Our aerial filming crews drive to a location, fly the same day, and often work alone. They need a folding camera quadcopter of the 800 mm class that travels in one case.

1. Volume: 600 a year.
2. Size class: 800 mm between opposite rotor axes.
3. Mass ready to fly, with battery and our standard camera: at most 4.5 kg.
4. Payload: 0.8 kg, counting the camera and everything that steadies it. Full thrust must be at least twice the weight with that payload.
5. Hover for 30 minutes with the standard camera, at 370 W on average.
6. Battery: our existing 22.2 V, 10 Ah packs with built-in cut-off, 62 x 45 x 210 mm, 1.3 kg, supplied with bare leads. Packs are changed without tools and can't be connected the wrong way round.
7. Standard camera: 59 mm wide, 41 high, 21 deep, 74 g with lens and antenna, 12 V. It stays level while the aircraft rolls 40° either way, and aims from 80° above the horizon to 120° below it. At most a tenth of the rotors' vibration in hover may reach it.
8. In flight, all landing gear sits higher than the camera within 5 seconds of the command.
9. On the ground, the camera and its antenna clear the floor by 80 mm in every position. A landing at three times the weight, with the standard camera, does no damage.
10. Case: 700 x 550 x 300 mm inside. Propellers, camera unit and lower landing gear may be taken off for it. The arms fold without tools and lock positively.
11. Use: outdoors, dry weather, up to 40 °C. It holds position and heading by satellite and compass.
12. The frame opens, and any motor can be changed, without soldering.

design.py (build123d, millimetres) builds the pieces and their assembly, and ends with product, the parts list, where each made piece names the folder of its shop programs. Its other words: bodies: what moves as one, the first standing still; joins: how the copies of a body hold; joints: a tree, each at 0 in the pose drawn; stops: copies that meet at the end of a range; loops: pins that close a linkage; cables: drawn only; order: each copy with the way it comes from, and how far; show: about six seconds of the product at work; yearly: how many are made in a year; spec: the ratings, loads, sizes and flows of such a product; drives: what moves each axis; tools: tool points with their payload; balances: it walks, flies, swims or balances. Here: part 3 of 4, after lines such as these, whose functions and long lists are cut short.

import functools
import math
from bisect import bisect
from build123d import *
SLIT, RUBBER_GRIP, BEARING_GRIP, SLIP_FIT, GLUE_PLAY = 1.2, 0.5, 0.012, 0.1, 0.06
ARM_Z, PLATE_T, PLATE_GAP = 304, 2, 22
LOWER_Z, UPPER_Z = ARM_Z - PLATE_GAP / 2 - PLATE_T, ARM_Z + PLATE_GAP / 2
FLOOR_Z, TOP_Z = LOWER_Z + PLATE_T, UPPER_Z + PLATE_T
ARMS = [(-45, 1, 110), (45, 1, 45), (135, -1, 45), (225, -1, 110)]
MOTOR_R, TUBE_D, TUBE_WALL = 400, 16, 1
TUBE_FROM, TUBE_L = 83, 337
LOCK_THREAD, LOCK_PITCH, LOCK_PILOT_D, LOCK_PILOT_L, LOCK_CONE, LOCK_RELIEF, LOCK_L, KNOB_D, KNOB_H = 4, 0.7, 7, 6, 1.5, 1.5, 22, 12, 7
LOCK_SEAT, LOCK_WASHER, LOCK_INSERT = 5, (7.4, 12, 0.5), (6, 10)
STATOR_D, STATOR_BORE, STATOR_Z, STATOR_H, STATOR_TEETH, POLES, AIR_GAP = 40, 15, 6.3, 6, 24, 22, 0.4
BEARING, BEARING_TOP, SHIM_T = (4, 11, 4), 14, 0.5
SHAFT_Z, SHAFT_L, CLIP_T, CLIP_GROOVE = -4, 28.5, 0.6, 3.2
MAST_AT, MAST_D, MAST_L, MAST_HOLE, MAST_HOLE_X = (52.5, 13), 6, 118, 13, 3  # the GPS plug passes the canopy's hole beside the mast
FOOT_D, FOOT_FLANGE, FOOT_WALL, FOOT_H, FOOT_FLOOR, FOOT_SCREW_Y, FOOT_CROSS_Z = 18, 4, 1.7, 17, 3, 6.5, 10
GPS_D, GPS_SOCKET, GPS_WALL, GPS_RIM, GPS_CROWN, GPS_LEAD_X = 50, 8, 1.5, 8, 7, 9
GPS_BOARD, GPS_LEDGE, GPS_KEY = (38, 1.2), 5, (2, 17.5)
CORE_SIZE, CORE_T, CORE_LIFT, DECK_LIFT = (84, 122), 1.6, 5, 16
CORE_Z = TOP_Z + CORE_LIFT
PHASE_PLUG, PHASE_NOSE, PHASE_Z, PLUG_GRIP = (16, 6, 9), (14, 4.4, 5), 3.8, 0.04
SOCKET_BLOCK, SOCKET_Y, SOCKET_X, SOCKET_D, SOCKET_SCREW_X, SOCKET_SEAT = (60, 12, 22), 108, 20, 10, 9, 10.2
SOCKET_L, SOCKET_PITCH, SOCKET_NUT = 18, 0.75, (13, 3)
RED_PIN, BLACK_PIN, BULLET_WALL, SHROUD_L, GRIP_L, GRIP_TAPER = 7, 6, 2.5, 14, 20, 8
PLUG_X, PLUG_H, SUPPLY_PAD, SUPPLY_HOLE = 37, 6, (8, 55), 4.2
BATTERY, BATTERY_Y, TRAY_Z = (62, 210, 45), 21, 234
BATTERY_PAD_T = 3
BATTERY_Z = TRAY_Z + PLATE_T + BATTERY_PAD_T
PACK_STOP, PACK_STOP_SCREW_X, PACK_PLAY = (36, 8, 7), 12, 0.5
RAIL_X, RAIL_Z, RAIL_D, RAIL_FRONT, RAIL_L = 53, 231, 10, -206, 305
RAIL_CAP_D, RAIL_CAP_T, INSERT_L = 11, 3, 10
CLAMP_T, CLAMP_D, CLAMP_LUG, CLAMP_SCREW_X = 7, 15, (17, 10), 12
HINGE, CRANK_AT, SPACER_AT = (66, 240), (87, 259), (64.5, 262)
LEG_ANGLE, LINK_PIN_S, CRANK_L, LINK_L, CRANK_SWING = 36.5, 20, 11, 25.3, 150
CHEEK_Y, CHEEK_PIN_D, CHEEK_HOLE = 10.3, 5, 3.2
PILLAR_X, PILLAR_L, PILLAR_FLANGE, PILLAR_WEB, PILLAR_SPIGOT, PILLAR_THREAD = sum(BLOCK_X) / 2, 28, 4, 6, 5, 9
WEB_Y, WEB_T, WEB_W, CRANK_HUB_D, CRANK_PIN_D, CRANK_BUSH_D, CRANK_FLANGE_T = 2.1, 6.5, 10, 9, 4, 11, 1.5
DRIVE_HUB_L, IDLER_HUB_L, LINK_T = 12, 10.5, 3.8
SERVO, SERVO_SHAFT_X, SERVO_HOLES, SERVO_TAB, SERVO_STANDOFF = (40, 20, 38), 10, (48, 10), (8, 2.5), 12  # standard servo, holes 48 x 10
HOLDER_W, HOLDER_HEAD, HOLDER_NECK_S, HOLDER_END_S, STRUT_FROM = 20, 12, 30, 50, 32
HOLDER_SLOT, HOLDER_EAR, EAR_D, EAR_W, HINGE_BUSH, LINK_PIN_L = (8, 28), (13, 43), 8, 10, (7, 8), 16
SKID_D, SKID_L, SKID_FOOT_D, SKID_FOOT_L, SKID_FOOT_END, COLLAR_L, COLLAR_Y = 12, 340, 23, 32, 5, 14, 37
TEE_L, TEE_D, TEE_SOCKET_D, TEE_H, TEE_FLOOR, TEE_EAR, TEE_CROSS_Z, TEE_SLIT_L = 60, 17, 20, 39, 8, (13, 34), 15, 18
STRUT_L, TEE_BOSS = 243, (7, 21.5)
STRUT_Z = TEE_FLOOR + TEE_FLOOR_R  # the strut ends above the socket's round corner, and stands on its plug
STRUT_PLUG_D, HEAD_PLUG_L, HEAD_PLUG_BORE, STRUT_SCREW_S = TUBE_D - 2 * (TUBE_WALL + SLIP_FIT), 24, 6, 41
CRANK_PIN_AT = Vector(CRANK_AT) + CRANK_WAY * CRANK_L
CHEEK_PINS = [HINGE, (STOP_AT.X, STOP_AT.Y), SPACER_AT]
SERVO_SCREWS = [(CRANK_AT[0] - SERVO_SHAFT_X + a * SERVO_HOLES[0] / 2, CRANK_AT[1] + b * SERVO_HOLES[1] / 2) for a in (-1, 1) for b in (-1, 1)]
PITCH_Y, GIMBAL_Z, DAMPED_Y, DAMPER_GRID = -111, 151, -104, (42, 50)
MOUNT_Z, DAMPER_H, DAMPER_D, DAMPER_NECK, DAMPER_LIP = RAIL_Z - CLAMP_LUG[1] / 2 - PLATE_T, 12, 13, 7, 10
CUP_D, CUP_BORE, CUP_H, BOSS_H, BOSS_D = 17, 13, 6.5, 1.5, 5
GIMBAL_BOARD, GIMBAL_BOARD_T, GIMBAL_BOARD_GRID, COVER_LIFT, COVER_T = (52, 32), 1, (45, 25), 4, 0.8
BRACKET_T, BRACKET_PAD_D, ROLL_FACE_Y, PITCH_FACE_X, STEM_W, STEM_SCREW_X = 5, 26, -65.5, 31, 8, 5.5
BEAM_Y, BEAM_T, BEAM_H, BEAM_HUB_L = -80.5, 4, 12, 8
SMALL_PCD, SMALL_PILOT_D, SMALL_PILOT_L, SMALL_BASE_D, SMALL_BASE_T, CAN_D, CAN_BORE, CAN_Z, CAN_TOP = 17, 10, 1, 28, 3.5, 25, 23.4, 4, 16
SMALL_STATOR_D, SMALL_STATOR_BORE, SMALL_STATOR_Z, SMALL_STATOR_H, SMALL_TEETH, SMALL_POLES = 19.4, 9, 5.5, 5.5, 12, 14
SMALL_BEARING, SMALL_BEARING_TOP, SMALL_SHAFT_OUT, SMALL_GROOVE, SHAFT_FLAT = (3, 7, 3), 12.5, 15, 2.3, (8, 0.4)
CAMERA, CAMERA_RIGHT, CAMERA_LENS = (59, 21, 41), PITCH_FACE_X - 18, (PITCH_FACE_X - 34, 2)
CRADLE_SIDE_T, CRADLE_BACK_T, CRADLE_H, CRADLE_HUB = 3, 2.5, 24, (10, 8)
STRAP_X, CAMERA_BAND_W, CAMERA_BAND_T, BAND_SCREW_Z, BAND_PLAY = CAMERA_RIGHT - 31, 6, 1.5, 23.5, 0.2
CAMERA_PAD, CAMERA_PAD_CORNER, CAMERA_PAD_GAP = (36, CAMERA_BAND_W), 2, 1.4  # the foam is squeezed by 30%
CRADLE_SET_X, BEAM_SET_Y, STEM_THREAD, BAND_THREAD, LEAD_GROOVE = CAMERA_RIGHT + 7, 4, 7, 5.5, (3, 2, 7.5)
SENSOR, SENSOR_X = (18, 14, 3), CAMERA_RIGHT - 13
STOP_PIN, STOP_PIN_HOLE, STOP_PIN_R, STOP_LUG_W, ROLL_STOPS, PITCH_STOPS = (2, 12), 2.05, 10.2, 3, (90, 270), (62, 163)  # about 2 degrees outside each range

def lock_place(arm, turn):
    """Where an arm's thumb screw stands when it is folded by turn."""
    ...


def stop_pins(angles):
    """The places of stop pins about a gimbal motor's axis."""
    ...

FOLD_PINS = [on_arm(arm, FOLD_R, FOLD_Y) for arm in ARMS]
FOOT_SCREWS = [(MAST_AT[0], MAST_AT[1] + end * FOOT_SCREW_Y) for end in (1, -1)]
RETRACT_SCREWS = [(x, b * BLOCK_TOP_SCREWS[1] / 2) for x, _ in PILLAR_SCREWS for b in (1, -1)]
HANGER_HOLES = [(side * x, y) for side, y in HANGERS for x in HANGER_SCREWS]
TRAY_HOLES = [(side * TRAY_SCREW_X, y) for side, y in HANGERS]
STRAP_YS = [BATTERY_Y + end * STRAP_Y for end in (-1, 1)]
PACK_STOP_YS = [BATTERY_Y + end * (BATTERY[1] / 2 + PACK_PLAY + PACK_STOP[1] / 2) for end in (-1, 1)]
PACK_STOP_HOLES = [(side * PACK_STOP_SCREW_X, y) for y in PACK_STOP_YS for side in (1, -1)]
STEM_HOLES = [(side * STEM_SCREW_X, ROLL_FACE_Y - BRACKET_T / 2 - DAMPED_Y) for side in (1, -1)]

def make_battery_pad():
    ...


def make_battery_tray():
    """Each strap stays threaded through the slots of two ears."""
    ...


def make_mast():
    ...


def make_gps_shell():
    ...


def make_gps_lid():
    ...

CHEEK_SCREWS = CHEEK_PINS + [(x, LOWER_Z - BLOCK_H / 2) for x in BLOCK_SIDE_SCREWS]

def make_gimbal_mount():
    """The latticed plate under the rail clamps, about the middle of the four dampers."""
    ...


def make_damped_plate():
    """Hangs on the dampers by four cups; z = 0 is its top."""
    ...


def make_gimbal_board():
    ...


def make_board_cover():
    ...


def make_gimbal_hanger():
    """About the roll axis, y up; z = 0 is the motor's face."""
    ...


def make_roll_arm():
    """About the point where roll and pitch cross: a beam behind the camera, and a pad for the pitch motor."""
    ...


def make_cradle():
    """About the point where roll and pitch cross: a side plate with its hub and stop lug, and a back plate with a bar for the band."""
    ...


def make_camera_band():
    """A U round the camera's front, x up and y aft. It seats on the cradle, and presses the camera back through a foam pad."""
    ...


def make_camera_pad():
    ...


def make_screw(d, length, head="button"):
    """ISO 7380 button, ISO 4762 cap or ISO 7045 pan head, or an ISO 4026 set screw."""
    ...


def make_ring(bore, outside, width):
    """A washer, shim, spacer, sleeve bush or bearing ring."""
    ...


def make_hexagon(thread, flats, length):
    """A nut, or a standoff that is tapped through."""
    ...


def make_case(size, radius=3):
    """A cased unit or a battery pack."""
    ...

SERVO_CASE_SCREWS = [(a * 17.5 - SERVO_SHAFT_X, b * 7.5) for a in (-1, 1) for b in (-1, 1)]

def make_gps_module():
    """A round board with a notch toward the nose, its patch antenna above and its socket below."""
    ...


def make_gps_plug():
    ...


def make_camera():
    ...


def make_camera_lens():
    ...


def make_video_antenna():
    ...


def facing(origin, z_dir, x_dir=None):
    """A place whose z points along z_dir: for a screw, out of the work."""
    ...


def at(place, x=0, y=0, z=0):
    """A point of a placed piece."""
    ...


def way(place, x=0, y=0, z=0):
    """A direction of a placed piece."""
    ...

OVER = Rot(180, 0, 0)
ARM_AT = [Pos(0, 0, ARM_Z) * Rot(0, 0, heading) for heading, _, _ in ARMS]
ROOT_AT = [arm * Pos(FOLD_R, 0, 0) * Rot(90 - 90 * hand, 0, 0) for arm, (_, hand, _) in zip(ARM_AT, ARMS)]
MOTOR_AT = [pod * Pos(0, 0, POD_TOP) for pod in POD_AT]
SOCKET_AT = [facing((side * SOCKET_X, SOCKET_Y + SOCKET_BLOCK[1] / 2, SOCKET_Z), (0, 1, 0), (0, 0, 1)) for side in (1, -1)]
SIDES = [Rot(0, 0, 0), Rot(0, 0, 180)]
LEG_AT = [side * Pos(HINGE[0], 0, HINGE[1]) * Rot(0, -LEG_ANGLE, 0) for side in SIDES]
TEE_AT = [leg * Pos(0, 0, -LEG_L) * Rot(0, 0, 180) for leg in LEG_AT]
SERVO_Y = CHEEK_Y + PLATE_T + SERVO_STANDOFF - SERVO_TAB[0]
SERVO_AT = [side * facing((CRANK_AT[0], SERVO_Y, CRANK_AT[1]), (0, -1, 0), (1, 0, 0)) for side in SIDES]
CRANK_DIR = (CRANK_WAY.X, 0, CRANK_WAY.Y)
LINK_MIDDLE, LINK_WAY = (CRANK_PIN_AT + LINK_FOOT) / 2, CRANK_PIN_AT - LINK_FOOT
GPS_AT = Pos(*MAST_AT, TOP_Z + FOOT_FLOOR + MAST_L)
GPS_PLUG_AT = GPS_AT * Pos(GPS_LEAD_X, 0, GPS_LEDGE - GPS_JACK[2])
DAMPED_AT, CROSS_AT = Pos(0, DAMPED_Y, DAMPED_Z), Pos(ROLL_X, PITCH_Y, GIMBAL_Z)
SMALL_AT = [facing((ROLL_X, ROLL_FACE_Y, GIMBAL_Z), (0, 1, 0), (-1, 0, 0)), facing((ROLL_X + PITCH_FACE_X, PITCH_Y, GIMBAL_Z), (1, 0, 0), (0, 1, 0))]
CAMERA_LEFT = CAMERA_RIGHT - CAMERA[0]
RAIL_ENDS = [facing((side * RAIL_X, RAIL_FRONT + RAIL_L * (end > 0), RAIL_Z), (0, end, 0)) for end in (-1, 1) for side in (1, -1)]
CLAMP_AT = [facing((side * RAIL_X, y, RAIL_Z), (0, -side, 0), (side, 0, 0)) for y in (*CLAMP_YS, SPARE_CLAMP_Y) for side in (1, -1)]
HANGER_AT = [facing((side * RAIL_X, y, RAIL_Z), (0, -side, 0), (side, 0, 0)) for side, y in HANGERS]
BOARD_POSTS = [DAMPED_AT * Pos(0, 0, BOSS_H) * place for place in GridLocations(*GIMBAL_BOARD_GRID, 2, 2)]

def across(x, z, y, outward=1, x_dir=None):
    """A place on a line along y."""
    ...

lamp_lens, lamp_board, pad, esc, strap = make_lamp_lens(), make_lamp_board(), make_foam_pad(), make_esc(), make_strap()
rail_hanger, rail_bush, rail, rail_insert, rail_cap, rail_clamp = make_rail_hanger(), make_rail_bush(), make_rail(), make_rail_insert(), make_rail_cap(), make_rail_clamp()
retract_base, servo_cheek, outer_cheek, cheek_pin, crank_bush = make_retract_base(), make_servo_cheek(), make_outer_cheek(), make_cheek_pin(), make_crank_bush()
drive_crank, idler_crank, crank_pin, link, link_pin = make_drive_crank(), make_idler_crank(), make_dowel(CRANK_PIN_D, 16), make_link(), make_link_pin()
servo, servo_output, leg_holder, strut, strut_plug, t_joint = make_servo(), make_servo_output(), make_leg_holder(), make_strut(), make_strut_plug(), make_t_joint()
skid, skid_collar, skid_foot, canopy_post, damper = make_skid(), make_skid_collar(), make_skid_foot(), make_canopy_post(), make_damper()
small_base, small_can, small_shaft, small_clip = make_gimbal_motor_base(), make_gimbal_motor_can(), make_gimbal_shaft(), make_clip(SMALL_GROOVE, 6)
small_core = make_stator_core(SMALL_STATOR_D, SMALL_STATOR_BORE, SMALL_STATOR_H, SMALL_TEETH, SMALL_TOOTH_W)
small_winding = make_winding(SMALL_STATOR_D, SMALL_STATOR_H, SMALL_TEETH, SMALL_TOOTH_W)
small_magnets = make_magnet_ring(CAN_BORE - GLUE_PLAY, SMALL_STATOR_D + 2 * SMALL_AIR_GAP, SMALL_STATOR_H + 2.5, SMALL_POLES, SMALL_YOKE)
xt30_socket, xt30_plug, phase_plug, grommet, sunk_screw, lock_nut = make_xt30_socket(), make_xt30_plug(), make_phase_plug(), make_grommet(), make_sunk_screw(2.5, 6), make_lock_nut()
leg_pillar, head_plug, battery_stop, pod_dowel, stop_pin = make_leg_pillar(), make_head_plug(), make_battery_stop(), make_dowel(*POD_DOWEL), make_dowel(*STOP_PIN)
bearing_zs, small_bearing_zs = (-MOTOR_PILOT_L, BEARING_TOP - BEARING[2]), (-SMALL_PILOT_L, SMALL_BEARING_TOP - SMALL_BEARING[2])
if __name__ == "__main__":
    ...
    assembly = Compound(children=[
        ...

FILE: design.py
        Pos(*MAST_AT, TOP_Z + FOOT_FLOOR) * make_mast(),  # Mast-1
        *[Pos(x, y, UPPER_Z) * OVER * make_screw(2.5, 6) for x, y in FOOT_SCREWS],  # Mast foot screw
        across(MAST_AT[0], TOP_Z + FOOT_CROSS_Z, MAST_AT[1] - (MAST_D + SLIP_FIT) / 2 - FOOT_WALL, -1) * make_screw(2, 6, "pan"),  # Mast screw-1
        GPS_AT * make_gps_shell(),  # GPS shell-1
        GPS_AT * Pos(0, 0, GPS_LEDGE) * make_gps_module(),  # GPS module-1
        GPS_PLUG_AT * make_gps_plug(),  # GPS plug-1
        GPS_AT * Pos(0, 0, GPS_RIM) * make_gps_lid(),  # GPS lid-1
        GPS_AT * facing((0, -MAST_D / 2 - 1.75, -GPS_SOCKET / 2), (0, -1, 0)) * make_screw(2, 6, "pan"),  # GPS screw-1

        *[place * rail_hanger for place in HANGER_AT],  # Rail hanger
        *[Pos(x, y, FLOOR_Z) * make_screw(3, 8) for x, y in HANGER_HOLES],  # Hanger screw
        *[place * rail_bush for place in HANGER_AT],  # Rail bush
        Pos(0, 0, TRAY_Z) * make_battery_tray(),  # Battery tray-1
        *[Pos(x, y, TRAY_Z + PLATE_T) * sunk_screw for x, y in TRAY_HOLES],  # Tray screw
        *[Pos(0, y, TRAY_Z + PLATE_T) * battery_stop for y in PACK_STOP_YS],  # Battery stop
        *[Pos(x, y, TRAY_Z) * OVER * make_screw(3, 8) for x, y in PACK_STOP_HOLES],  # Battery stop screw
        Pos(0, BATTERY_Y, TRAY_Z + PLATE_T) * make_battery_pad(),  # Battery pad-1
        Pos(0, BATTERY_Y, BATTERY_Z) * make_case(BATTERY, 2),  # Battery-1
        *[Pos(0, y, TRAY_Z) * strap for y in STRAP_YS],  # Battery strap
        *[place * OVER * rail for place in RAIL_ENDS[:2]],  # Rail
        *[place * OVER * rail_insert for place in RAIL_ENDS],  # Rail insert
        *[place * rail_cap for place in RAIL_ENDS],  # Rail cap
        *[place * Pos(0, 0, RAIL_CAP_T) * make_screw(3, 8) for place in RAIL_ENDS],  # Rail cap screw
        *[place * rail_clamp for place in CLAMP_AT],  # Rail clamp
        *[place * facing((-CLAMP_SCREW_X, -CLAMP_LUG[1] / 2 - PLATE_T, 0), (0, -1, 0)) * make_screw(3, 12) for place in CLAMP_AT[:4]],  # Mount screw
        *[place * facing((-CLAMP_SCREW_X, -CLAMP_LUG[1] / 2, 0), (0, -1, 0)) * make_screw(3, 10) for place in CLAMP_AT[4:]],  # Spare clamp screw

        *[side * Pos(HINGE[0], 0, LOWER_Z) * retract_base for side in SIDES],  # Retract base
        *[side * Pos(PILLAR_X, 0, FLOOR_Z) * leg_pillar for side in SIDES],  # Leg pillar
        *[Pos(x, y, FLOOR_Z + PILLAR_FLANGE) * make_screw(3, 12) for x, y in RETRACT_SCREWS],  # Retract screw
        *[side * across(*HINGE, CHEEK_Y + PLATE_T, -1, (1, 0, 0)) * servo_cheek for side in SIDES],  # Servo cheek
        *[side * across(*HINGE, -CHEEK_Y, -1, (1, 0, 0)) * outer_cheek for side in SIDES],  # Outer cheek
        *[side * across(x, z, -CHEEK_Y) * cheek_pin for side in SIDES for x, z in CHEEK_PINS],  # Cheek pin
        *[side * across(x, z, end * (CHEEK_Y + PLATE_T), end) * make_screw(3, 8) for side in SIDES for end in (1, -1) for x, z in CHEEK_SCREWS],  # Cheek screw
        *[side * across(*CRANK_AT, end * CHEEK_Y, end) * crank_bush for side in SIDES for end in (1, -1)],  # Crank bush
        *[side * across(x, z, CHEEK_Y + PLATE_T) * make_hexagon(2.5, 4.5, SERVO_STANDOFF) for side in SIDES for x, z in SERVO_SCREWS],  # Servo standoff
        *[side * across(x, z, CHEEK_Y, -1) * sunk_screw for side in SIDES for x, z in SERVO_SCREWS],  # Standoff screw
        *[place * servo for place in SERVO_AT],  # Servo
        *[place * Pos(x, y, 1.6 - SERVO[2]) * OVER * make_screw(2, 12, "pan") for place in SERVO_AT for x, y in SERVO_CASE_SCREWS],  # Servo case screw
        *[side * across(x, z, SERVO_Y + sum(SERVO_TAB)) * make_screw(2.5, 8) for side in SIDES for x, z in SERVO_SCREWS],  # Servo screw
        *[side * across(*CRANK_AT, SERVO_Y, -1, CRANK_DIR) * servo_output for side in SIDES],  # Servo output
        *[side * across(*CRANK_AT, WEB_Y, 1, CRANK_DIR) * drive_crank for side in SIDES],  # Drive crank
        *[side * across(*CRANK_AT, -WEB_Y, -1, CRANK_DIR) * idler_crank for side in SIDES],  # Idler crank
        *[side * across(*CRANK_AT, -WEB_Y - IDLER_HUB_L, -1) * make_ring(3.2, 11, 0.8) for side in SIDES],  # Crank washer
        *[side * across(*CRANK_AT, -WEB_Y - IDLER_HUB_L - 0.8, -1) * make_screw(3, 8) for side in SIDES],  # Crank screw
        *[side * across(CRANK_PIN_AT.X, CRANK_PIN_AT.Y, -8) * crank_pin for side in SIDES],  # Crank pin
        *[side * across(LINK_MIDDLE.X, LINK_MIDDLE.Y, 0, 1, (LINK_WAY.X, 0, LINK_WAY.Y)) * link for side in SIDES],  # Link

        *[place * leg_holder for place in LEG_AT],  # Leg holder
        *[place * across(0, 0, end * HOLDER_W / 2, -end) * make_ring(CHEEK_PIN_D + 0.03, HINGE_BUSH[0] + 0.03, HINGE_BUSH[1]) for place in LEG_AT for end in (1, -1)],  # Hinge bush
        *[place * across(0, -LINK_PIN_S, -LINK_PIN_L / 2) * link_pin for place in LEG_AT],  # Link pin
        *[place * across(0, -LINK_PIN_S, end * LINK_PIN_L / 2, end) * make_screw(2.5, 6) for place in LEG_AT for end in (1, -1)],  # Link pin screw
        *[place * across(HOLDER_EAR[0], -HOLDER_EAR[1], EAR_W / 2) * make_screw(3, 10, "cap") for place in LEG_AT],  # Holder screw
        *[place * Pos(0, 0, STRUT_Z) * strut for place in TEE_AT],  # Strut
        *[place * Pos(0, 0, TEE_FLOOR) * strut_plug for place in TEE_AT],  # Strut plug
        *[place * Pos(0, 0, STRUT_Z + STRUT_L) * head_plug for place in TEE_AT],  # Head plug
        *[place * facing((-HOLDER_W / 2, 0, -STRUT_SCREW_S), (-1, 0, 0)) * make_screw(3, 8) for place in LEG_AT],  # Strut screw
        *[place * t_joint for place in TEE_AT],  # T-joint
        *[place * across(*TEE_EAR, EAR_D / 2) * make_screw(2.5, 12, "cap") for place in TEE_AT],  # Tee screw
        *[place * across(0, TEE_CROSS_Z, TEE_BOSS[1] / 2) * make_screw(2.5, 25) for place in TEE_AT],  # Cross screw

        *[place * across(x, z, -half, -1, (0, 0, 1)) * lock_nut for place in TEE_AT for x, z, half in ((*TEE_EAR, EAR_D / 2), (0, TEE_CROSS_Z, TEE_BOSS[1] / 2))],  # Tee nut
        *[place * across(0, 0, -SKID_L / 2) * skid for place in TEE_AT],  # Skid
        *[place * across(0, 0, end * COLLAR_Y) * skid_collar for place in TEE_AT for end in (1, -1)],  # Skid collar
        *[place * across(0, 0, end * SKID_L / 2, end) * skid_foot for place in TEE_AT for end in (1, -1)],  # Skid foot

        Pos(0, DAMPED_Y, MOUNT_Z) * make_gimbal_mount(),  # Gimbal mount-1
        *[DAMPED_AT * Pos(0, 0, DAMPER_H / 2) * place * damper for place in GridLocations(*DAMPER_GRID, 2, 2)],  # Damper
        DAMPED_AT * make_damped_plate(),  # Damped plate-1
        DAMPED_AT * Pos(0, 0, BOSS_H) * make_gimbal_board(),  # Gimbal board-1
        *[place * Pos(0, 0, GIMBAL_BOARD_T) * make_ring(2.2, 4, COVER_LIFT) for place in BOARD_POSTS],  # Cover spacer
        DAMPED_AT * Pos(0, 0, BOSS_H + GIMBAL_BOARD_T + COVER_LIFT) * make_board_cover(),  # Board cover-1
        *[place * Pos(0, 0, GIMBAL_BOARD_T + COVER_LIFT + COVER_T) * make_screw(2, 8, "pan") for place in BOARD_POSTS],  # Cover screw
        SMALL_AT[0] * make_gimbal_hanger(),  # Gimbal hanger-1
        *[DAMPED_AT * Pos(x, y) * make_screw(2.5, 6) for x, y in STEM_HOLES],  # Stem screw
        *[place * small_base for place in SMALL_AT],  # Gimbal motor base
        *[place * hole * Pos(0, 0, -BRACKET_T) * OVER * make_screw(2, 8, "pan") for place in SMALL_AT for hole in PolarLocations(SMALL_PCD / 2, 4, 45)],  # Gimbal motor screw
        *[place * Pos(0, 0, SMALL_STATOR_Z) * small_core for place in SMALL_AT],  # Gimbal stator core
        *[place * Pos(0, 0, SMALL_STATOR_Z) * small_winding for place in SMALL_AT],  # Gimbal stator winding
        *[place * Pos(0, 0, z) * make_ring(4.4, *SMALL_BEARING[1:]) for place in SMALL_AT for z in small_bearing_zs],  # Gimbal bearing outer ring
        *[place * Pos(0, 0, z) * make_ring(SMALL_BEARING[0], 4.3, SMALL_BEARING[2]) for place in SMALL_AT for z in small_bearing_zs],  # Gimbal bearing inner ring
        *[place * Pos(0, 0, z) * make_ring(SMALL_BEARING[0], 4.2, SHIM_T) for place in SMALL_AT for z in (-SMALL_PILOT_L - SHIM_T, SMALL_BEARING_TOP)],  # Gimbal shim
        *[place * Pos(0, 0, -SMALL_PILOT_L - SHIM_T - CLIP_T) * small_clip for place in SMALL_AT],  # Gimbal clip
        *[place * small_shaft for place in SMALL_AT],  # Gimbal shaft
        *[place * small_can for place in SMALL_AT],  # Gimbal motor can
        *[place * Pos(0, 0, SMALL_STATOR_Z - 0.5) * small_magnets for place in SMALL_AT],  # Gimbal magnet ring
        CROSS_AT * make_roll_arm(),  # Roll arm-1
        *[place * Pos(x, y, -STOP_PIN[1]) * stop_pin for place, angles in zip(SMALL_AT, (ROLL_STOPS, PITCH_STOPS)) for x, y in stop_pins(angles)],  # Stop pin
        CROSS_AT * make_cradle(),  # Cradle-1
        *[CROSS_AT * Pos(x, y, SMALL_BEARING[0] / 2 - SHAFT_FLAT[1] + 4) * make_screw(2.5, 4, "set") for x, y in ((0, BEAM_Y - PITCH_Y + BEAM_SET_Y), (CRADLE_SET_X, 0))],  # Set screw
        CROSS_AT * Pos(CAMERA_RIGHT - CAMERA[0] / 2, 0, 0) * make_camera(),  # Camera-1
        CROSS_AT * facing((CAMERA_LENS[0], -CAMERA[1] / 2, CAMERA_LENS[1]), (0, -1, 0), (1, 0, 0)) * make_camera_lens(),  # Camera lens-1
        CROSS_AT * facing((CAMERA_LEFT, 0, 0), (-1, 0, 0)) * make_hexagon(2, 7, 5),  # Antenna connector-1
        CROSS_AT * facing((CAMERA_LEFT - 5, 0, 0), (-1, 0, 0)) * make_video_antenna(),  # Video antenna-1
        CROSS_AT * facing((STRAP_X, 0, 0), (-1, 0, 0), (0, 0, 1)) * make_camera_band(),  # Camera band-1
        CROSS_AT * across(STRAP_X, 0, -CAMERA[1] / 2 - CAMERA_PAD_GAP, 1, (0, 0, 1)) * make_camera_pad(),  # Camera pad-1
        *[CROSS_AT * across(STRAP_X, side * BAND_SCREW_Z, CAMERA[1] / 2 + CRADLE_BACK_T) * make_screw(2, 6, "pan") for side in (1, -1)],  # Band screw
        CROSS_AT * across(SENSOR_X, 0, CAMERA[1] / 2 + CRADLE_BACK_T, 1, (1, 0, 0)) * make_case(SENSOR, 0.5),  # Gimbal sensor-1
    ])


# ---------------------------------------------------------------- product

def copies(name, *numbers):
    return [f"{name}-{n}" for n in numbers]


def share(name, k, count=1):
    """The copies that belong to the k-th of several like units, count in each."""
    return copies(name, *range(k * count + 1, (k + 1) * count + 1))


def every(name, count):
    return share(name, 0, count)


def made(material, finish, *names):
    return {name: {"folder": name.lower().replace(" ", "_").replace("-", "_"), "material": material, "finish": finish} for name in names}


def bought(what, *names, **more):
    return {name: {"bought": what, **more} for name in names}


def locked(what, *names, **more):
    """Screws that go into metal, locked against the rotors' shaking. Those in nylon lock themselves."""
    return bought(f"{what} with locking patch", *names, **more)


def tapped(d, pitch, length):
    return [{"male": False, "d": d, "pitch": pitch, "from": [0, 0, 0], "to": [0, 0, length]}]


def put(names, way_in=None, travel=30, **more):
    """A step of assembly; way_in points to where the copies come from."""
    return {"put": [names] if isinstance(names, str) else names, **({"from": list(way_in), "travel": travel} if way_in else {}), **more}


def group(name, *steps):
    return {"group": name, "steps": list(steps)}


def on(body, *points, place=Pos()):
    """Corners of a cable's way that a body carries."""
    return [(body, (place * Pos(point)).position) for point in points]


def lead(d, colours, corners, bend=None):
    """A cable from corner to corner, with round bends. Several colours give strands that lie together."""
    colours = colours.split()
    spread = {1: 0, 4: 0.72}.get(len(colours), 0.6) * d
    radius, (body, start), (last_body, end) = bend or 3.4 * d + spread, corners[0], corners[-1]
    heading = (corners[1][1] - start).normalized()
    aside = Plane(start, z_dir=heading).x_dir * spread
    way_points = [(body, start, heading, aside)]
    for (body, corner), (_, following) in zip(corners[1:], corners[2:]):
        onward = (following - corner).normalized()
        angle, axis = heading.get_angle(onward), Axis((0, 0, 0), heading.cross(onward))
        spoke = heading.cross(axis.direction) * radius
        centre, steps = corner - heading * radius * math.tan(math.radians(angle / 2)) - spoke, math.ceil(angle / 46)
        for k in range(steps + 1):
            turned = [v.rotate(axis, angle * k / steps) for v in (spoke, heading, aside)]
            way_points.append((body, centre + turned[0], *turned[1:]))
        heading, aside = turned[1:]
    way_points.append((last_body, end, heading, aside))
    way_points = [b for a, b in zip([None, *way_points], way_points) if not a or (b[1] - a[1]).length > 0.5]
    return [{"d": d, "finish": f"{colour} rubber",
             "through": [[body, [round(v, 2) for v in point + aside.rotate(Axis((0, 0, 0), heading), 360 * k / len(colours))], [round(v, 3) for v in heading]] for body, point, heading, aside in way_points]}
            for k, colour in enumerate(colours)]


ABOVE, BELOW, AHEAD, BEHIND = (0, 0, 1), (0, 0, -1), (0, -1, 0), (0, 1, 0)
CARBON, BLACK, GREY, BLACK_STEEL = "#2a2a2b plastic", "#1b1b1d anodised aluminium", "#6b6664 anodised aluminium", "blackened steel"
ARM_NAMES, SIDE_NAMES = ["front right", "rear right", "rear left", "front left"], ["right", "left"]
LOCK_TURNS, LOCK_OUT_TURNS = 11, 20
CARBON_DENSITY = 0.00155  # g/mm3
LIFT_KIT = "frameless outrunner motor: wound stator 40 x 6 with 24 teeth, ring of 22 NdFeB magnets, 380 rpm/V, 22.2 V 400 W"
GIMBAL_KIT = "frameless gimbal motor: wound stator 19 x 5.5 with 12 teeth, ring of 14 NdFeB magnets on a steel yoke, 105 rpm/V, 12 V 3 W"
SERVO_UNIT, CAMERA_UNIT = "metal-geared digital standard servo 6 V with stall cut-off, 1.3 N m and 2.5 A at stall, 180 degrees", "720p camera with 5.8 GHz video sender, 12 V 3 W"
SOCKET_THREAD = [{"male": True, "d": SOCKET_D, "pitch": SOCKET_PITCH, "from": [0, 0, -SOCKET_L / 2], "to": [0, 0, -SOCKET_L]}]

pieces = {
    **made("phenolic laminate", CARBON, "Lower plate", "Upper plate", "Deck", "Battery tray", "Servo cheek", "Outer cheek", "Gimbal mount"),
    # The tube's maker cuts and drills it to order: the shop doesn't work carbon
    **{name: {"bought": f"roll-wrapped carbon fibre tube {d} x {d - 2 * TUBE_WALL}, {length} long", "finish": CARBON, "grams": round(math.pi * (d - TUBE_WALL) * TUBE_WALL * length * CARBON_DENSITY)}
       for name, d, length in (("Arm tube", TUBE_D, TUBE_L), ("Strut", TUBE_D, STRUT_L), ("Skid", SKID_D, SKID_L), ("Rail", RAIL_D, RAIL_L))},
    **made("aluminium 6061-T6", BLACK, "Arm root", "Rail hanger", "Rail cap", "Rail clamp", "Retract base", "Leg pillar", "Drive crank", "Idler crank", "Link", "Motor base", "Canopy post", "Mast foot",
           "Damped plate", "Gimbal hanger", "Roll arm", "Cradle", "Camera band"),
    **made("aluminium 6061-T6", GREY, "Motor pod", "Motor bell", "Gimbal motor base", "Gimbal motor can", "Propeller cap"),
    **made("aluminium 6061-T6", "#3c3a39 anodised aluminium", "Leg holder"),
    **made("aluminium 6061-T6", "aluminium", "Rail insert", "Strut plug", "Head plug"),
    **made("aluminium 7075-T6", "white paint", "Mast"),
    **made("aluminium 5052-H32", "aluminium", "Board cover"),
    **made("stainless steel 303", "stainless steel", "Fold pin", "Thumb screw", "Cheek pin", "Link pin"),
    **made("hardened shaft steel", "steel", "Motor shaft", "Gimbal shaft"),
    **made("mild steel S235", BLACK_STEEL, "Flux ring"),
    **made("phosphor bronze", "bronze", "Crank bush"),
    **made("PA6-GF30", CARBON, "Propeller CW", "Propeller CCW", "T-joint"),
    **made("PA6", "black plastic", "Socket block", "Battery stop"),
    **made("ABS", "#2b2b2e plastic", "Canopy"),
    **made("ASA", "white plastic", "GPS shell", "GPS lid"),
    **made("PC", "white plastic", "Lamp lens"),
    **made("rubber EPDM", "black rubber", "Skid foot", "Skid collar", "Rail bush"),
    **made("silicone", "#8a8684 rubber", "Damper"),
    **made("foam", "dark grey rubber", "Foam pad", "Battery pad", "Camera pad"),
    **made("FR4", "green plastic", "Core board", "Gimbal board", "Lamp board"),
    **locked("ISO7380 M3x8", "Lower plate screw", "Upper plate screw", "Post screw", "Hanger screw", "Strut screw", "Crank screw", "Motor screw"),
    **locked("ISO7380 M3x8", "Rail cap screw", "Cheek screw", finish="stainless steel"),
    **locked("ISO7380 M3x10", "Spare clamp screw"),
    **locked("ISO7380 M3x12", "Mount screw", "Retract screw", "Propeller screw"),
    **locked("ISO7380 M2.5x6", "Stem screw", "Link pin screw", "Mast foot screw"),
    **locked("ISO7380 M2.5x6", "Canopy screw", finish="stainless steel"),
    **locked("ISO7380 M2.5x8", "Servo screw", finish="stainless steel"),
    **locked("ISO 7046 countersunk screw M2.5 x 6", "Standoff screw", "Tray screw", material="bolt steel 23MnB4", finish=BLACK_STEEL,
             threads=[{"male": True, "d": 2.5, "pitch": 0.45, "from": [0, 0, -1.5], "to": [0, 0, -6]}]),
    **locked("ISO4762 M3x16", "Root screw", finish=BLACK_STEEL),
    **locked("ISO4762 M3x10", "Holder screw", finish=BLACK_STEEL),
    **locked("ISO4762 M2.5x12", "Pod screw", finish=BLACK_STEEL),
    **locked("ISO7045 M2x6", "Band screw", "GPS screw", "Mast screw"),
    **locked("ISO7045 M2x8", "Gimbal motor screw", "Cover screw"),
    **locked("ISO4026 M2.5x4", "Set screw"),
    **locked("ISO4026 M3x12", "Tube screw"),
    **bought("ISO7380 M3x8", "Deck screw", "Battery stop screw"),
    **bought("ISO7380 M3x12", "Socket block screw"),
    **bought("ISO7380 M3x16", "Core screw"),
    **bought("ISO7380 M2.5x25", "Cross screw"),
    **bought("ISO4762 M2.5x12", "Tee screw", finish=BLACK_STEEL),
    **bought("ISO10511 M2.5", "Tee nut", finish=BLACK_STEEL),
    **bought("spring washer 7.4 x 12 x 0.5, DIN 137 A", "Lock washer", material="spring steel", finish=BLACK_STEEL),
    # The insert's nylon drags on the thumb screw over all its travel, so that it can't shake loose, and stays in the root when the arm is folded
    **locked("self-locking threaded insert M4 x 10 with nylon element, M6 outside", "Lock insert", material="stainless steel 303", finish="stainless steel",
             threads=[*tapped(LOCK_THREAD, LOCK_PITCH, LOCK_INSERT[1]), {"male": True, "d": LOCK_INSERT[0], "pitch": 1, "from": [0, 0, 0], "to": [0, 0, LOCK_INSERT[1]]}]),
    **bought("hardened dowel pin ISO 8734, 4 m6 x 16", "Crank pin", material="bearing steel 100Cr6", finish="steel"),  # it alone joins the two webs, and takes the landing
    **bought("ISO2338 3x8", "Pod dowel"),
    **bought("ISO2338 2x12", "Stop pin"),
    **bought("DIN6799 3.2", "Motor clip"),
    **bought("DIN6799 2.3", "Gimbal clip"),
    **bought("BEARING 683", "Gimbal bearing outer ring", "Gimbal bearing inner ring"),
    **bought("shielded ball bearing 694ZZ, 4 x 11 x 4", "Motor bearing outer ring", "Motor bearing inner ring", material="bearing steel 100Cr6", finish="steel"),
    **bought("shim washer 4 x 6 x 0.5", "Motor shim", material="spring steel", finish="steel"),
    **bought("shim washer 3 x 4.2 x 0.5", "Gimbal shim", material="spring steel", finish="steel"),
    **bought("large washer 3.2 x 11 x 0.8", "Crank washer", material="stainless steel 304", finish=BLACK_STEEL),
    **bought("sintered bronze sleeve bush 5 x 7 x 8", "Hinge bush", material="sintered bronze", finish="bronze"),
    **bought("round standoff M3 x 22", "Frame post", material="aluminium 6061-T6", finish=GREY, threads=tapped(3, 0.5, PLATE_GAP)),
    **bought("nylon hexagon standoff M3 x 16", "Deck standoff", material="PA6", finish="black plastic", threads=tapped(3, 0.5, DECK_LIFT)),
    **bought("hexagon standoff M2.5 x 12", "Servo standoff", material="aluminium 6061-T6", finish=BLACK, threads=tapped(2.5, 0.45, SERVO_STANDOFF)),
    **bought("rubber grommet for a 14 mm hole in 2 mm plate", "Grommet", material="rubber", finish="black rubber"),
    **bought("neoprene sleeve 11 x 13", "Root sleeve", material="rubber CR", finish="black rubber"),
    **bought("neoprene sleeve 4.8 x 6", "Pod sleeve", material="rubber CR", finish="black rubber"),
    **bought("nylon spacer 3.2 x 6 x 5", "Core spacer", material="PA6", finish="black plastic"),
    **bought("nylon spacer 2.2 x 4 x 4", "Cover spacer", material="PA6", finish="black plastic"),
    **bought(LIFT_KIT, "Stator core", material="electrical steel M270-35A", finish="dark grey paint", grams=30),
    **bought(LIFT_KIT, "Stator winding", material="copper", finish="copper", grams=22),
    **bought(LIFT_KIT, "Magnet ring", finish="steel", grams=12),
    **bought(GIMBAL_KIT, "Gimbal stator core", material="electrical steel M270-35A", finish="dark grey paint", grams=5),
    **bought(GIMBAL_KIT, "Gimbal stator winding", material="copper", finish="copper", grams=4),
    **bought(GIMBAL_KIT, "Gimbal magnet ring", finish="steel", grams=6),
    **bought(SERVO_UNIT, "Servo", finish="black plastic", grams=54),
    **bought(SERVO_UNIT, "Servo output", finish="brass", grams=3),
    **bought(SERVO_UNIT, "Servo case screw", finish="steel", grams=0.3),
    **bought("brushless speed controller 60 A, 22.2 V, with heat sink", "Speed controller", finish="black plastic", grams=42),
    **bought("flight controller with gyros, accelerometers and barometer, 5 V 1.5 W", "Flight controller", finish="dark grey plastic", grams=40),
    **bought("2.4 GHz radio receiver, 5 V 0.3 W", "Receiver", finish="black plastic", grams=12),
    **bought("GPS and compass module, 5 V 0.3 W", "GPS module", finish="green plastic", grams=16),
    **bought("gyro and accelerometer module, 5 V 0.02 W", "Gimbal sensor", finish="black plastic", grams=2),
    **bought("lithium polymer battery pack 6S 22.2 V 10000 mAh with protection and thermistor", "Battery", finish="black plastic", grams=1300),  # its cut-off is the main fuse
    **bought("hook-and-loop battery strap 20 x 300", "Battery strap", material="fabric", finish="black rubber", grams=6, flexible=True),
    **bought("7 mm bullet panel socket 150 A with shrouded pin", "Red socket", finish="red plastic", grams=9, threads=SOCKET_THREAD),
    **bought("6 mm bullet panel socket 130 A with shrouded pin", "Black socket", finish="black plastic", grams=8, threads=SOCKET_THREAD),
    **bought("nylon panel nut M10 x 0.75", "Socket nut", material="PA6", finish="black plastic", threads=tapped(SOCKET_D, SOCKET_PITCH, SOCKET_NUT[1])),
    **bought("7 mm anti-spark bullet plug 150 A, female, insulated", "Red plug", finish="red plastic", grams=10),
    **bought("6 mm bullet plug 130 A, female, insulated", "Black plug", finish="black plastic", grams=8),
    **bought("XT30UPB-F board socket, 30 A peak", "Supply socket", finish="yellow plastic", grams=1),
    **bought("XT30U-M plug, 30 A peak", "Supply plug", finish="yellow plastic", grams=1),
    **bought("keyed three-pole plug 30 A with snap-in contacts", "Phase plug", finish="black plastic", grams=2),
    **bought("JST GH six-pole plug", "GPS plug", finish="white plastic", grams=0.2),
    **bought(CAMERA_UNIT, "Camera", finish="#cfcfcf paint", grams=58),
    **bought(CAMERA_UNIT, "Camera lens", finish="black plastic", grams=8),
    **bought(CAMERA_UNIT, "Antenna connector", finish="brass", grams=1),
    **bought(CAMERA_UNIT, "Video antenna", finish="white plastic", grams=7),
}
pieces["Thumb screw"]["threads"] = [{"male": True, "d": LOCK_THREAD, "pitch": LOCK_PITCH, "from": [0, 0, LOCK_PILOT_L + LOCK_CONE + LOCK_RELIEF], "to": [0, 0, LOCK_L]}]

bodies, joins, joints, stops, loops, drives, units, cables = {"frame": []}, [], [], [], [], [], [], []


def motor_steps(k, place, prefix, base, rotor):
    """A motor is built on its base: stator, upper bearing, rotor, lower bearing, then shim and clip.
    A sleeve through the empty lower seat backs the upper inner ring while the shaft goes in; the lower bearing is pressed on both rings, with base and shaft backed."""
    up, down = way(place, z=1), way(place, z=-1)
    core, coils = ("Stator core", "Stator winding") if prefix == "Motor" else ("Gimbal stator core", "Gimbal stator winding")
    outer, inner, shims = (share(f"{prefix} {name}", k, 2) for name in ("bearing outer ring", "bearing inner ring", "shim"))
    shaft, clip = f"{prefix} shaft-{k + 1}", f"{prefix} clip-{k + 1}"
    # The shaft is only a push fit in the inner rings, and draws out once its clip is off
    joins.extend([[base, f"{core}-{k + 1}", "glue"], *([base, ring, "press"] for ring in outer), *([shaft, ring, "press"] for ring in inner), [shaft, clip, "snap"]])
    return [put(base), put(share(core, k) + share(coils, k), up), put([outer[1], inner[1]], up), put(shims[1], up),
            rotor, put("@" + rotor["group"], up, 40), put([outer[0], inner[0]], down), put(shims[0], down), put(clip, way(place, x=-1), 12)]


for k, (name, arm) in enumerate(zip(ARM_NAMES, ARMS)):
    n, hand, fold = k + 1, arm[1], arm[2]
    propeller = f"Propeller {'CCW' if k % 2 else 'CW'}-{k // 2 + 1}"
    bodies[f"{name} arm"] = [*(f"{piece}-{n}" for piece in ("Arm root", "Lock insert", "Tube screw", "Root sleeve", "Pod sleeve", "Arm tube", "Motor pod", "Pod dowel", "Pod screw", "Lamp lens", "Lamp board",
                                                            "Motor base", "Stator core", "Stator winding")),
                             *share("Root screw", k, 2), *share("Motor screw", k, 4), *share("Motor bearing outer ring", k, 2)]
    bodies[f"{name} lock"] = [f"Thumb screw-{n}", f"Lock washer-{n}"]
    bodies[f"{name} rotor"] = [*(f"{piece}-{n}" for piece in ("Motor shaft", "Motor bell", "Flux ring", "Magnet ring", "Motor clip", "Propeller cap")), propeller,
                               *share("Motor bearing inner ring", k, 2), *share("Motor shim", k, 2), *share("Propeller screw", k, 2)]
    joins += [[f"Arm root-{n}", f"Arm tube-{n}", "clamp"], [f"Motor pod-{n}", f"Arm tube-{n}", "clamp"], [f"Lamp lens-{n}", f"Motor pod-{n}", "glue"], [f"Lamp lens-{n}", f"Lamp board-{n}", "glue"],
              [f"Motor bell-{n}", f"Motor shaft-{n}", "press"], [f"Motor bell-{n}", f"Flux ring-{n}", "glue"], [f"Flux ring-{n}", f"Magnet ring-{n}", "glue"],
              [f"Root sleeve-{n}", f"Arm root-{n}", "glue"], [f"Pod sleeve-{n}", f"Motor pod-{n}", "glue"], [f"Foam pad-{n}", "Lower plate-1", "glue"], [f"Foam pad-{n}", f"Speed controller-{n}", "glue"],
              [f"Motor pod-{n}", f"Pod dowel-{n}", "press"], [f"Supply socket-{n}", "Core board-1", "solder"],
              [f"Supply socket-{n}", f"Supply plug-{n}", "press"], [f"Speed controller-{n}", f"Phase plug-{n}", "press"]]  # sprung contacts that part by hand
    first = {f"{name} lock": 360 * LOCK_TURNS}
    if fold > 90:  # a front arm folds once the rear arm behind it is out of its way
        rear = 1 if k == 0 else 2
        first |= {f"{ARM_NAMES[rear]} lock": 360 * LOCK_TURNS, f"{ARM_NAMES[rear]} fold": ARMS[rear][2]}
    joints += [
        {"name": f"{name} fold", "type": "hinge", "on": "frame", "moves": f"{name} arm", "at": [*FOLD_PINS[k], ARM_Z], "axis": [0, 0, hand], "range": [0, fold], "after": first, "holds_by": [f"Thumb screw-{n}", "Lower plate-1"]},
        {"name": f"{name} lock", "type": "screw", "on": f"{name} arm", "moves": f"{name} lock", "at": [*lock_place(arm, 0), LOWER_Z], "axis": list(BELOW), "pitch": LOCK_PITCH, "range": [0, 360 * LOCK_OUT_TURNS], "comes_out": True},
        {"name": f"{name} rotor", "type": "hinge", "on": f"{name} arm", "moves": f"{name} rotor", "at": at(MOTOR_AT[k], z=STATOR_Z), "axis": [0, 0, 1 if k % 2 else -1]}]
    stops += [{"joint": f"{name} fold", "at": angle, "between": [f"Arm root-{n}", f"Frame post-{post}"]} for angle, post in ((0, n), (fold, n + len(ARMS)))]
    drives.append({"joint": f"{name} rotor", "by": [f"Stator core-{n}", f"Magnet ring-{n}"], "rated": 0.25, "peak": 0.6, "speed": 39000, "brake": False})
    out, back = way(ARM_AT[k], x=1), way(ARM_AT[k], x=-1)
    bell = group(f"bell {n}", put(f"Motor bell-{n}"), put(f"Motor shaft-{n}", BELOW), put(f"Flux ring-{n}", BELOW), put(f"Magnet ring-{n}", BELOW))
    # The motor goes on last and comes off first, its wires fed through the sleeve and the tube
    units.append(group(f"arm {n}", put(f"Arm root-{n}"), put(f"Lock insert-{n}", ABOVE), put(f"Arm tube-{n}", out, 40), put(f"Tube screw-{n}", way(ROOT_AT[k], y=1)),
                       put(share("Root screw", k, 2), (0, 0, hand)), put(f"Root sleeve-{n}", back),
                       group(f"pod {n}", put(f"Motor pod-{n}"), put(f"Pod dowel-{n}", BELOW), group(f"lamp {n}", put(f"Lamp lens-{n}"), put(f"Lamp board-{n}", back)), put(f"@lamp {n}", out)),
                       put(f"@pod {n}", out, 60), put(f"Pod screw-{n}", way(ARM_AT[k], y=1)), put(f"Pod sleeve-{n}", ABOVE),
                       group(f"motor {n}", *motor_steps(k, MOTOR_AT[k], "Motor", f"Motor base-{n}", bell)), put(f"@motor {n}", ABOVE), put(share("Motor screw", k, 4), BELOW, 40)))

for k, (name, side) in enumerate(zip(SIDE_NAMES, SIDES)):
    n, servo_side, outer_side = k + 1, way(side, y=1), way(side, y=-1)
    bushes, cheek_screws = share("Crank bush", k, 2), share("Cheek screw", k, 10)
    bodies[f"{name} crank"] = [f"{piece}-{n}" for piece in ("Drive crank", "Idler crank", "Crank pin", "Crank washer", "Crank screw", "Servo output")]
    bodies[f"{name} link"] = [f"Link-{n}"]
    bodies[f"{name} leg"] = [*(f"{piece}-{n}" for piece in ("Leg holder", "Link pin", "Holder screw", "Strut screw", "Strut", "Strut plug", "Head plug", "T-joint", "Tee screw", "Cross screw", "Skid")),
                             *(copy for piece in ("Hinge bush", "Link pin screw", "Tee nut", "Skid collar", "Skid foot") for copy in share(piece, k, 2))]
    joins += [[f"Servo cheek-{n}", bushes[0], "glue"], [f"Outer cheek-{n}", bushes[1], "glue"], [f"Drive crank-{n}", f"Crank pin-{n}", "press"], [f"Idler crank-{n}", f"Crank pin-{n}", "press"],
              [f"Drive crank-{n}", f"Servo output-{n}", "press"],  # a spline that is pushed home by hand
              *([f"Leg holder-{n}", bush, "press"] for bush in share("Hinge bush", k, 2)),
              [f"Leg holder-{n}", f"Strut-{n}", "clamp"], [f"T-joint-{n}", f"Strut-{n}", "clamp"], [f"T-joint-{n}", f"Skid-{n}", "glue"], [f"Strut-{n}", f"Strut plug-{n}", "glue"], [f"Strut-{n}", f"Head plug-{n}", "glue"],
              *([f"Skid-{n}", rubber, "press"] for rubber in share("Skid collar", k, 2) + share("Skid foot", k, 2))]
    joints += [{"name": f"{name} retract", "type": "hinge", "on": "frame", "moves": f"{name} crank", "at": at(side, CRANK_AT[0], 0, CRANK_AT[1]), "axis": outer_side, "range": [0, CRANK_SWING], "lifted": True},
               {"name": f"{name} link", "type": "hinge", "on": f"{name} crank", "moves": f"{name} link", "at": at(side, CRANK_PIN_AT.X, 0, CRANK_PIN_AT.Y), "axis": outer_side},
               {"name": f"{name} leg", "type": "hinge", "on": "frame", "moves": f"{name} leg", "at": at(LEG_AT[k]), "axis": outer_side}]
    loops.append({"between": [f"{name} link", f"{name} leg"], "at": at(LEG_AT[k], z=-LINK_PIN_S), "axis": outer_side})
    # With the leg down, the crank rests on a pin 5 degrees past dead centre, so landing loads pass the servo by.
    # The spline sets the crank to within 7.2 degrees, of the servo's 15 to spare at each end; the leg's own channel is then trimmed until the crank just meets the pin
    stops.append({"joint": f"{name} retract", "at": 0, "between": [f"Drive crank-{n}", share("Cheek pin", k, 3)[1]]})
    drives.append({"joint": f"{name} retract", "by": [f"Servo-{n}", f"Servo output-{n}"], "rated": 0.45, "peak": 1.3, "speed": 50, "brake": False})
    units.append(group(
        f"retract {n}", put(f"Servo cheek-{n}"), put(bushes[0], outer_side), put(share("Servo standoff", k, 4), servo_side), put(share("Standoff screw", k, 4), outer_side),
        put([f"Retract base-{n}", *share("Cheek pin", k, 3)], outer_side), put(cheek_screws[:5], servo_side),
        group(f"linkage {n}", put(f"Drive crank-{n}"), put(f"Crank pin-{n}", outer_side), put(f"Link-{n}", outer_side), put(f"Idler crank-{n}", outer_side),
              group(f"holder {n}", put(f"Leg holder-{n}"), *(put(bush, way_in) for bush, way_in in zip(share("Hinge bush", k, 2), (servo_side, outer_side)))),
              put(f"@holder {n}", way(LEG_AT[k], x=-1)), put(f"Link pin-{n}", outer_side), *(put(screw, way_in) for screw, way_in in zip(share("Link pin screw", k, 2), (servo_side, outer_side)))),
        put(f"@linkage {n}", outer_side, 40), group(f"cheek {n}", put(f"Outer cheek-{n}"), put(bushes[1], servo_side)), put(f"@cheek {n}", outer_side), put(cheek_screws[5:], outer_side),
        put(f"Crank washer-{n}", outer_side), put(f"Crank screw-{n}", outer_side),
        put([f"Servo-{n}", f"Servo output-{n}", *share("Servo case screw", k, 4)], servo_side), put(share("Servo screw", k, 4), servo_side, 40)))
    collars, feet = share("Skid collar", k, 2), share("Skid foot", k, 2)
    units.append(group(
        f"leg {n}", put(f"T-joint-{n}"), put(f"Skid-{n}", servo_side, 220), put(collars[0], outer_side, 150), put(collars[1], servo_side, 150), put(feet[0], outer_side, 40), put(feet[1], servo_side, 40),
        group(f"strut {n}", put(f"Strut-{n}"), put(f"Strut plug-{n}", way(LEG_AT[k], z=-1)), put(f"Head plug-{n}", way(LEG_AT[k], z=1))), put(f"@strut {n}", way(LEG_AT[k], z=1), 40),
        put([f"Tee screw-{n}", f"Cross screw-{n}"], outer_side), put(share("Tee nut", k, 2), servo_side, 10)))


def gimbal_motor(k):
    n, inward = k + 1, way(SMALL_AT[k], z=-1)
    joins.extend([[f"Gimbal motor can-{n}", f"Gimbal shaft-{n}", "press"], [f"Gimbal motor can-{n}", f"Gimbal magnet ring-{n}", "glue"]])
    can = group(f"can {n}", put(f"Gimbal motor can-{n}"), put(f"Gimbal shaft-{n}", inward), put(f"Gimbal magnet ring-{n}", inward, 40))
    return group(f"gimbal motor {n}", *motor_steps(k, SMALL_AT[k], "Gimbal", f"Gimbal motor base-{n}", can))


def gimbal_rotor(k):
    return [*(f"{piece}-{k + 1}" for piece in ("Gimbal shaft", "Gimbal motor can", "Gimbal magnet ring", "Gimbal clip", "Set screw")), *share("Gimbal bearing inner ring", k, 2), *share("Gimbal shim", k, 2)]


CAMERA_PARTS = ["Camera-1", "Camera lens-1", "Antenna connector-1", "Video antenna-1"]
bodies["roll frame"] = ["Roll arm-1", *share("Stop pin", 1, 2), *gimbal_rotor(0), "Gimbal motor base-2", "Gimbal stator core-2", "Gimbal stator winding-2", *share("Gimbal bearing outer ring", 1, 2), *share("Gimbal motor screw", 1, 4)]
bodies["camera"] = ["Cradle-1", *gimbal_rotor(1), *CAMERA_PARTS, "Camera band-1", "Camera pad-1", *every("Band screw", 2), "Gimbal sensor-1"]
joints += [{"name": "gimbal roll", "type": "hinge", "on": "frame", "moves": "roll frame", "at": at(SMALL_AT[0]), "axis": list(AHEAD), "range": [-45, 45]},
           {"name": "gimbal pitch", "type": "hinge", "on": "roll frame", "moves": "camera", "at": at(SMALL_AT[1]), "axis": [-1, 0, 0], "range": [-135, 90]}]
# 0.09 N m an ampere: 0.33 A for good, and 0.5 A at 12 V
drives += [{"joint": joint, "by": [f"Gimbal stator core-{n}", f"Gimbal magnet ring-{n}"], "rated": 0.03, "peak": 0.045, "speed": 300, "brake": False} for n, joint in ((1, "gimbal roll"), (2, "gimbal pitch"))]
joins += [  # all foam pads, and the sensor, are stuck on with adhesive tape
    ["Foam pad-5", "Deck-1", "glue"], ["Foam pad-5", "Flight controller-1", "glue"], ["Foam pad-6", "Deck-1", "glue"], ["Foam pad-6", "Receiver-1", "glue"], ["Battery pad-1", "Battery tray-1", "glue"],
    *([strap, held, "tie"] for strap in every("Battery strap", 2) for held in ("Battery-1", "Battery tray-1")),  # drawn tight and closed by hook and loop
    *([f"{colour} socket-1", f"{colour} plug-1", "press"] for colour in ("Red", "Black")), ["GPS module-1", "GPS plug-1", "press"],  # sprung contacts that part by hand
    *([pin, bracket, "glue"] for k, bracket in enumerate(("Gimbal hanger-1", "Roll arm-1")) for pin in share("Stop pin", k, 2)),
    ["GPS shell-1", "GPS module-1", "glue"], ["GPS shell-1", "GPS lid-1", "glue"], ["Gimbal sensor-1", "Cradle-1", "glue"], ["Camera pad-1", "Camera band-1", "glue"],
    *(join for k in range(4) for join in ([f"Rail bush-{k + 1}", f"Rail hanger-{k + 1}", "snap"], [f"Rail bush-{k + 1}", f"Rail-{k % 2 + 1}", "press"], [f"Rail insert-{k + 1}", f"Rail-{k % 2 + 1}", "glue"])),
    *([f"Rail clamp-{k + 1}", f"Rail-{k % 2 + 1}", "clamp"] for k in range(6)),
    *([grommet, "Lower plate-1" if k < 3 else "Upper plate-1", "snap"] for k, grommet in enumerate(every("Grommet", 10))),
    *([damper, plate, "snap"] for damper in every("Damper", 4) for plate in ("Gimbal mount-1", "Damped plate-1")),
]


def fitted(kind, way_in, travel=30):
    """The steps that build all units of a kind aside and put them in."""
    return [step for unit in units if unit["group"].startswith(kind) for step in (unit, put("@" + unit["group"], way_in, travel))]


order = [
    put("Lower plate-1"),
    put([*every("Fold pin", 4), *every("Frame post", 8), *every("Grommet", 3)], ABOVE), put(every("Lower plate screw", 12), BELOW),
    put(every("Foam pad", 4), ABOVE), put(every("Speed controller", 4), ABOVE),
    *fitted("arm", ABOVE), put(every("Lock washer", 4), BELOW), put(every("Thumb screw", 4), BELOW),
    *(put(f"Phase plug-{k + 1}", path=[way(place, x=PHASE_NOSE[2] + 1), [0, 0, 30]]) for k, place in enumerate(ARM_AT)),
    group("battery bay", put("Battery tray-1"), put(every("Rail hanger", 4), BELOW, 70), put(every("Tray screw", 4), ABOVE), put(every("Rail bush", 4), AHEAD, 15), put("Battery pad-1", ABOVE),
          put(every("Battery stop", 2), ABOVE), put(every("Battery stop screw", 4), BELOW), put(every("Battery strap", 2), in_place="threaded")),
    put("@battery bay", BELOW), put(every("Hanger screw", 8), ABOVE),
    *fitted("retract", BELOW, 80), put(every("Leg pillar", 2), ABOVE), put(every("Retract screw", 8), ABOVE),
    group("top deck", put("Upper plate-1"), put(every("Grommet", 10)[3:], ABOVE), put("Socket block-1", BELOW), put(every("Socket block screw", 2), ABOVE), put(["Red socket-1", "Black socket-1"], BEHIND),
          put(every("Socket nut", 2), AHEAD, 10),
          put(every("Canopy post", 4), ABOVE), put(every("Post screw", 4), BELOW), put("Mast foot-1", ABOVE), put(every("Mast foot screw", 2), BELOW), put("Mast-1", ABOVE), put("Mast screw-1", AHEAD),
          group("core", put("Core board-1"), put(every("Supply socket", 4), ABOVE)),
          put(every("Core spacer", 4), ABOVE), put("@core", ABOVE), put(every("Deck standoff", 4), ABOVE), put(every("Core screw", 4), BELOW)),
    # The leads from below come up through the grommets with their plugs on, so the top deck lifts off again without a soldering iron
    put("@top deck", ABOVE), put(every("Upper plate screw", 16), ABOVE), put(every("Supply plug", 4), ABOVE),
    put("Deck-1", ABOVE), put(every("Deck screw", 4), ABOVE), put(copies("Foam pad", 5, 6), ABOVE), put(["Flight controller-1", "Receiver-1"], ABOVE),
    *(step for n in (1, 2) for step in (next(unit for unit in units if unit["group"] == f"leg {n}"), put(f"@leg {n}", way(LEG_AT[n - 1], z=-1)),
                                       put(f"Strut screw-{n}", way(LEG_AT[n - 1], x=-1), 15), put(f"Holder screw-{n}", way(SIDES[n - 1], y=1)))),
    put(every("Rail", 2), AHEAD, 320), put(every("Rail insert", 2), AHEAD), put(copies("Rail insert", 3, 4), BEHIND), put(every("Rail clamp", 6)[2:4], AHEAD, 130), put(every("Rail clamp", 2), AHEAD, 110),
    put(copies("Rail clamp", 5, 6), AHEAD, 60), put(every("Spare clamp screw", 2), BELOW),
    put(every("Rail cap", 2), AHEAD), put(every("Rail cap screw", 2), AHEAD), put(copies("Rail cap", 3, 4), BEHIND), put(copies("Rail cap screw", 3, 4), BEHIND),
    group("gimbal", put("Gimbal hanger-1"), gimbal_motor(0), put("@gimbal motor 1", BEHIND), put(every("Gimbal motor screw", 4), AHEAD),
          group("camera frame", put("Roll arm-1"), put(share("Stop pin", 1, 2), (1, 0, 0)), gimbal_motor(1), put("@gimbal motor 2", (1, 0, 0)), put(share("Gimbal motor screw", 1, 4), (-1, 0, 0)),
                group("camera", put("Cradle-1"), put("Gimbal sensor-1", BEHIND), put(CAMERA_PARTS, AHEAD),
                      group("band", put("Camera band-1"), put("Camera pad-1", BEHIND)), put("@band", AHEAD, 40), put(every("Band screw", 2), BEHIND)),
                put("@camera", (-1, 0, 0)), put("Set screw-2", ABOVE)),
          put("@camera frame", AHEAD), put("Set screw-1", ABOVE), put(share("Stop pin", 0, 2), AHEAD, STOP_PIN[1]),
          put("Damped plate-1", ABOVE), put(every("Stem screw", 2), ABOVE), put("Gimbal board-1", ABOVE), put(every("Cover spacer", 4), ABOVE), put("Board cover-1", ABOVE), put(every("Cover screw", 4), ABOVE),
          put(every("Damper", 4), ABOVE), put("Gimbal mount-1", ABOVE)),
    put("@gimbal", BELOW), put(every("Mount screw", 4), BELOW, 15),
    # The GPS lead is plugged into the core board first; its upper plug comes through the canopy beside the mast
    put("Canopy-1", ABOVE, 130), put(every("Canopy screw", 4), ABOVE),
    group("GPS head", put("GPS shell-1"), put("GPS module-1", ABOVE), put("GPS lid-1", ABOVE)), put("@GPS head", ABOVE), put("GPS screw-1", AHEAD), put("GPS plug-1", BELOW, 10),
    put([*every("Propeller CW", 2), *every("Propeller CCW", 2)], ABOVE), put(every("Propeller cap", 4), ABOVE), put(every("Propeller screw", 8), ABOVE),
    put("Battery-1", path=[[0, 0, PACK_STOP[2] - BATTERY_PAD_T + 0.2], [0, 230, 0]]), put(["Black plug-1", "Red plug-1"], BEHIND),
]

# Supply: the 22.2 V pack feeds the core board through 10 AWG leads and two bullet plugs of different sizes, 80 A at peak and 17 A in hover.
#   22.2 V, 4 x 20 A: XT30 plugs on the core board, 14 AWG pairs, speed controllers (60 A), keyed plugs, three 16 AWG PTFE phases through each arm, lift motors
#   5 V, 3 A step-down: flight controller, and from it the receiver; GPS and compass by the lead up the mast, with a plug at each end
#   6 V, two 3 A step-downs: one for each retract servo (2.5 A at stall), by a three-core lead with a signal of its own. The pulses stay on, so the servos hold the raised legs; a blocked servo cuts its own motor
#   12 V, 3 A step-down: four lamps by pairs through the arms; the gimbal board by the white four-core lead (supply, return, tilt, roll)
#   Gimbal board: a 2.5 A three-phase driver for each gimbal motor (0.5 A), 12 V for the camera, 5 V and I2C for the sensor
# No two sockets of a board take the same plug unless their pins are alike: speed signals have three poles and lamps two, the gimbal's inlet five and its sensor four
# Each step-down limits its own current and has a 2 A fuse in case it fails; the flight controller reads the pack's voltage and lands when it is low.
# The motors are sensorless and have no brakes. There is no stop button: the pilot disarms by radio and pulls the red plug, which stands clear behind the canopy.
PLUG_Z, OVER_PLUGS = CORE_Z + CORE_T + PLUG_H, CORE_Z + CORE_T + PLUG_H + 6

for colour, side, place in zip(("red", "black"), (1, -1), SOCKET_AT):
    (x, tail, z), pack_z = at(place, z=SHROUD_L + GRIP_L + GRIP_TAPER), BATTERY_Z + 20
    cables += lead(5, colour, on("frame", (x, BATTERY_Y + BATTERY[1] / 2, pack_z), (x, tail + 19, pack_z), (x, tail + 19, z), (x, tail, z)))
    cables += lead(5, colour, on("frame", at(place, z=-SOCKET_L), at(place, z=-SOCKET_L - 8), (side * SUPPLY_PAD[0], SUPPLY_PAD[1], z), (side * SUPPLY_PAD[0], SUPPLY_PAD[1], CORE_Z)))
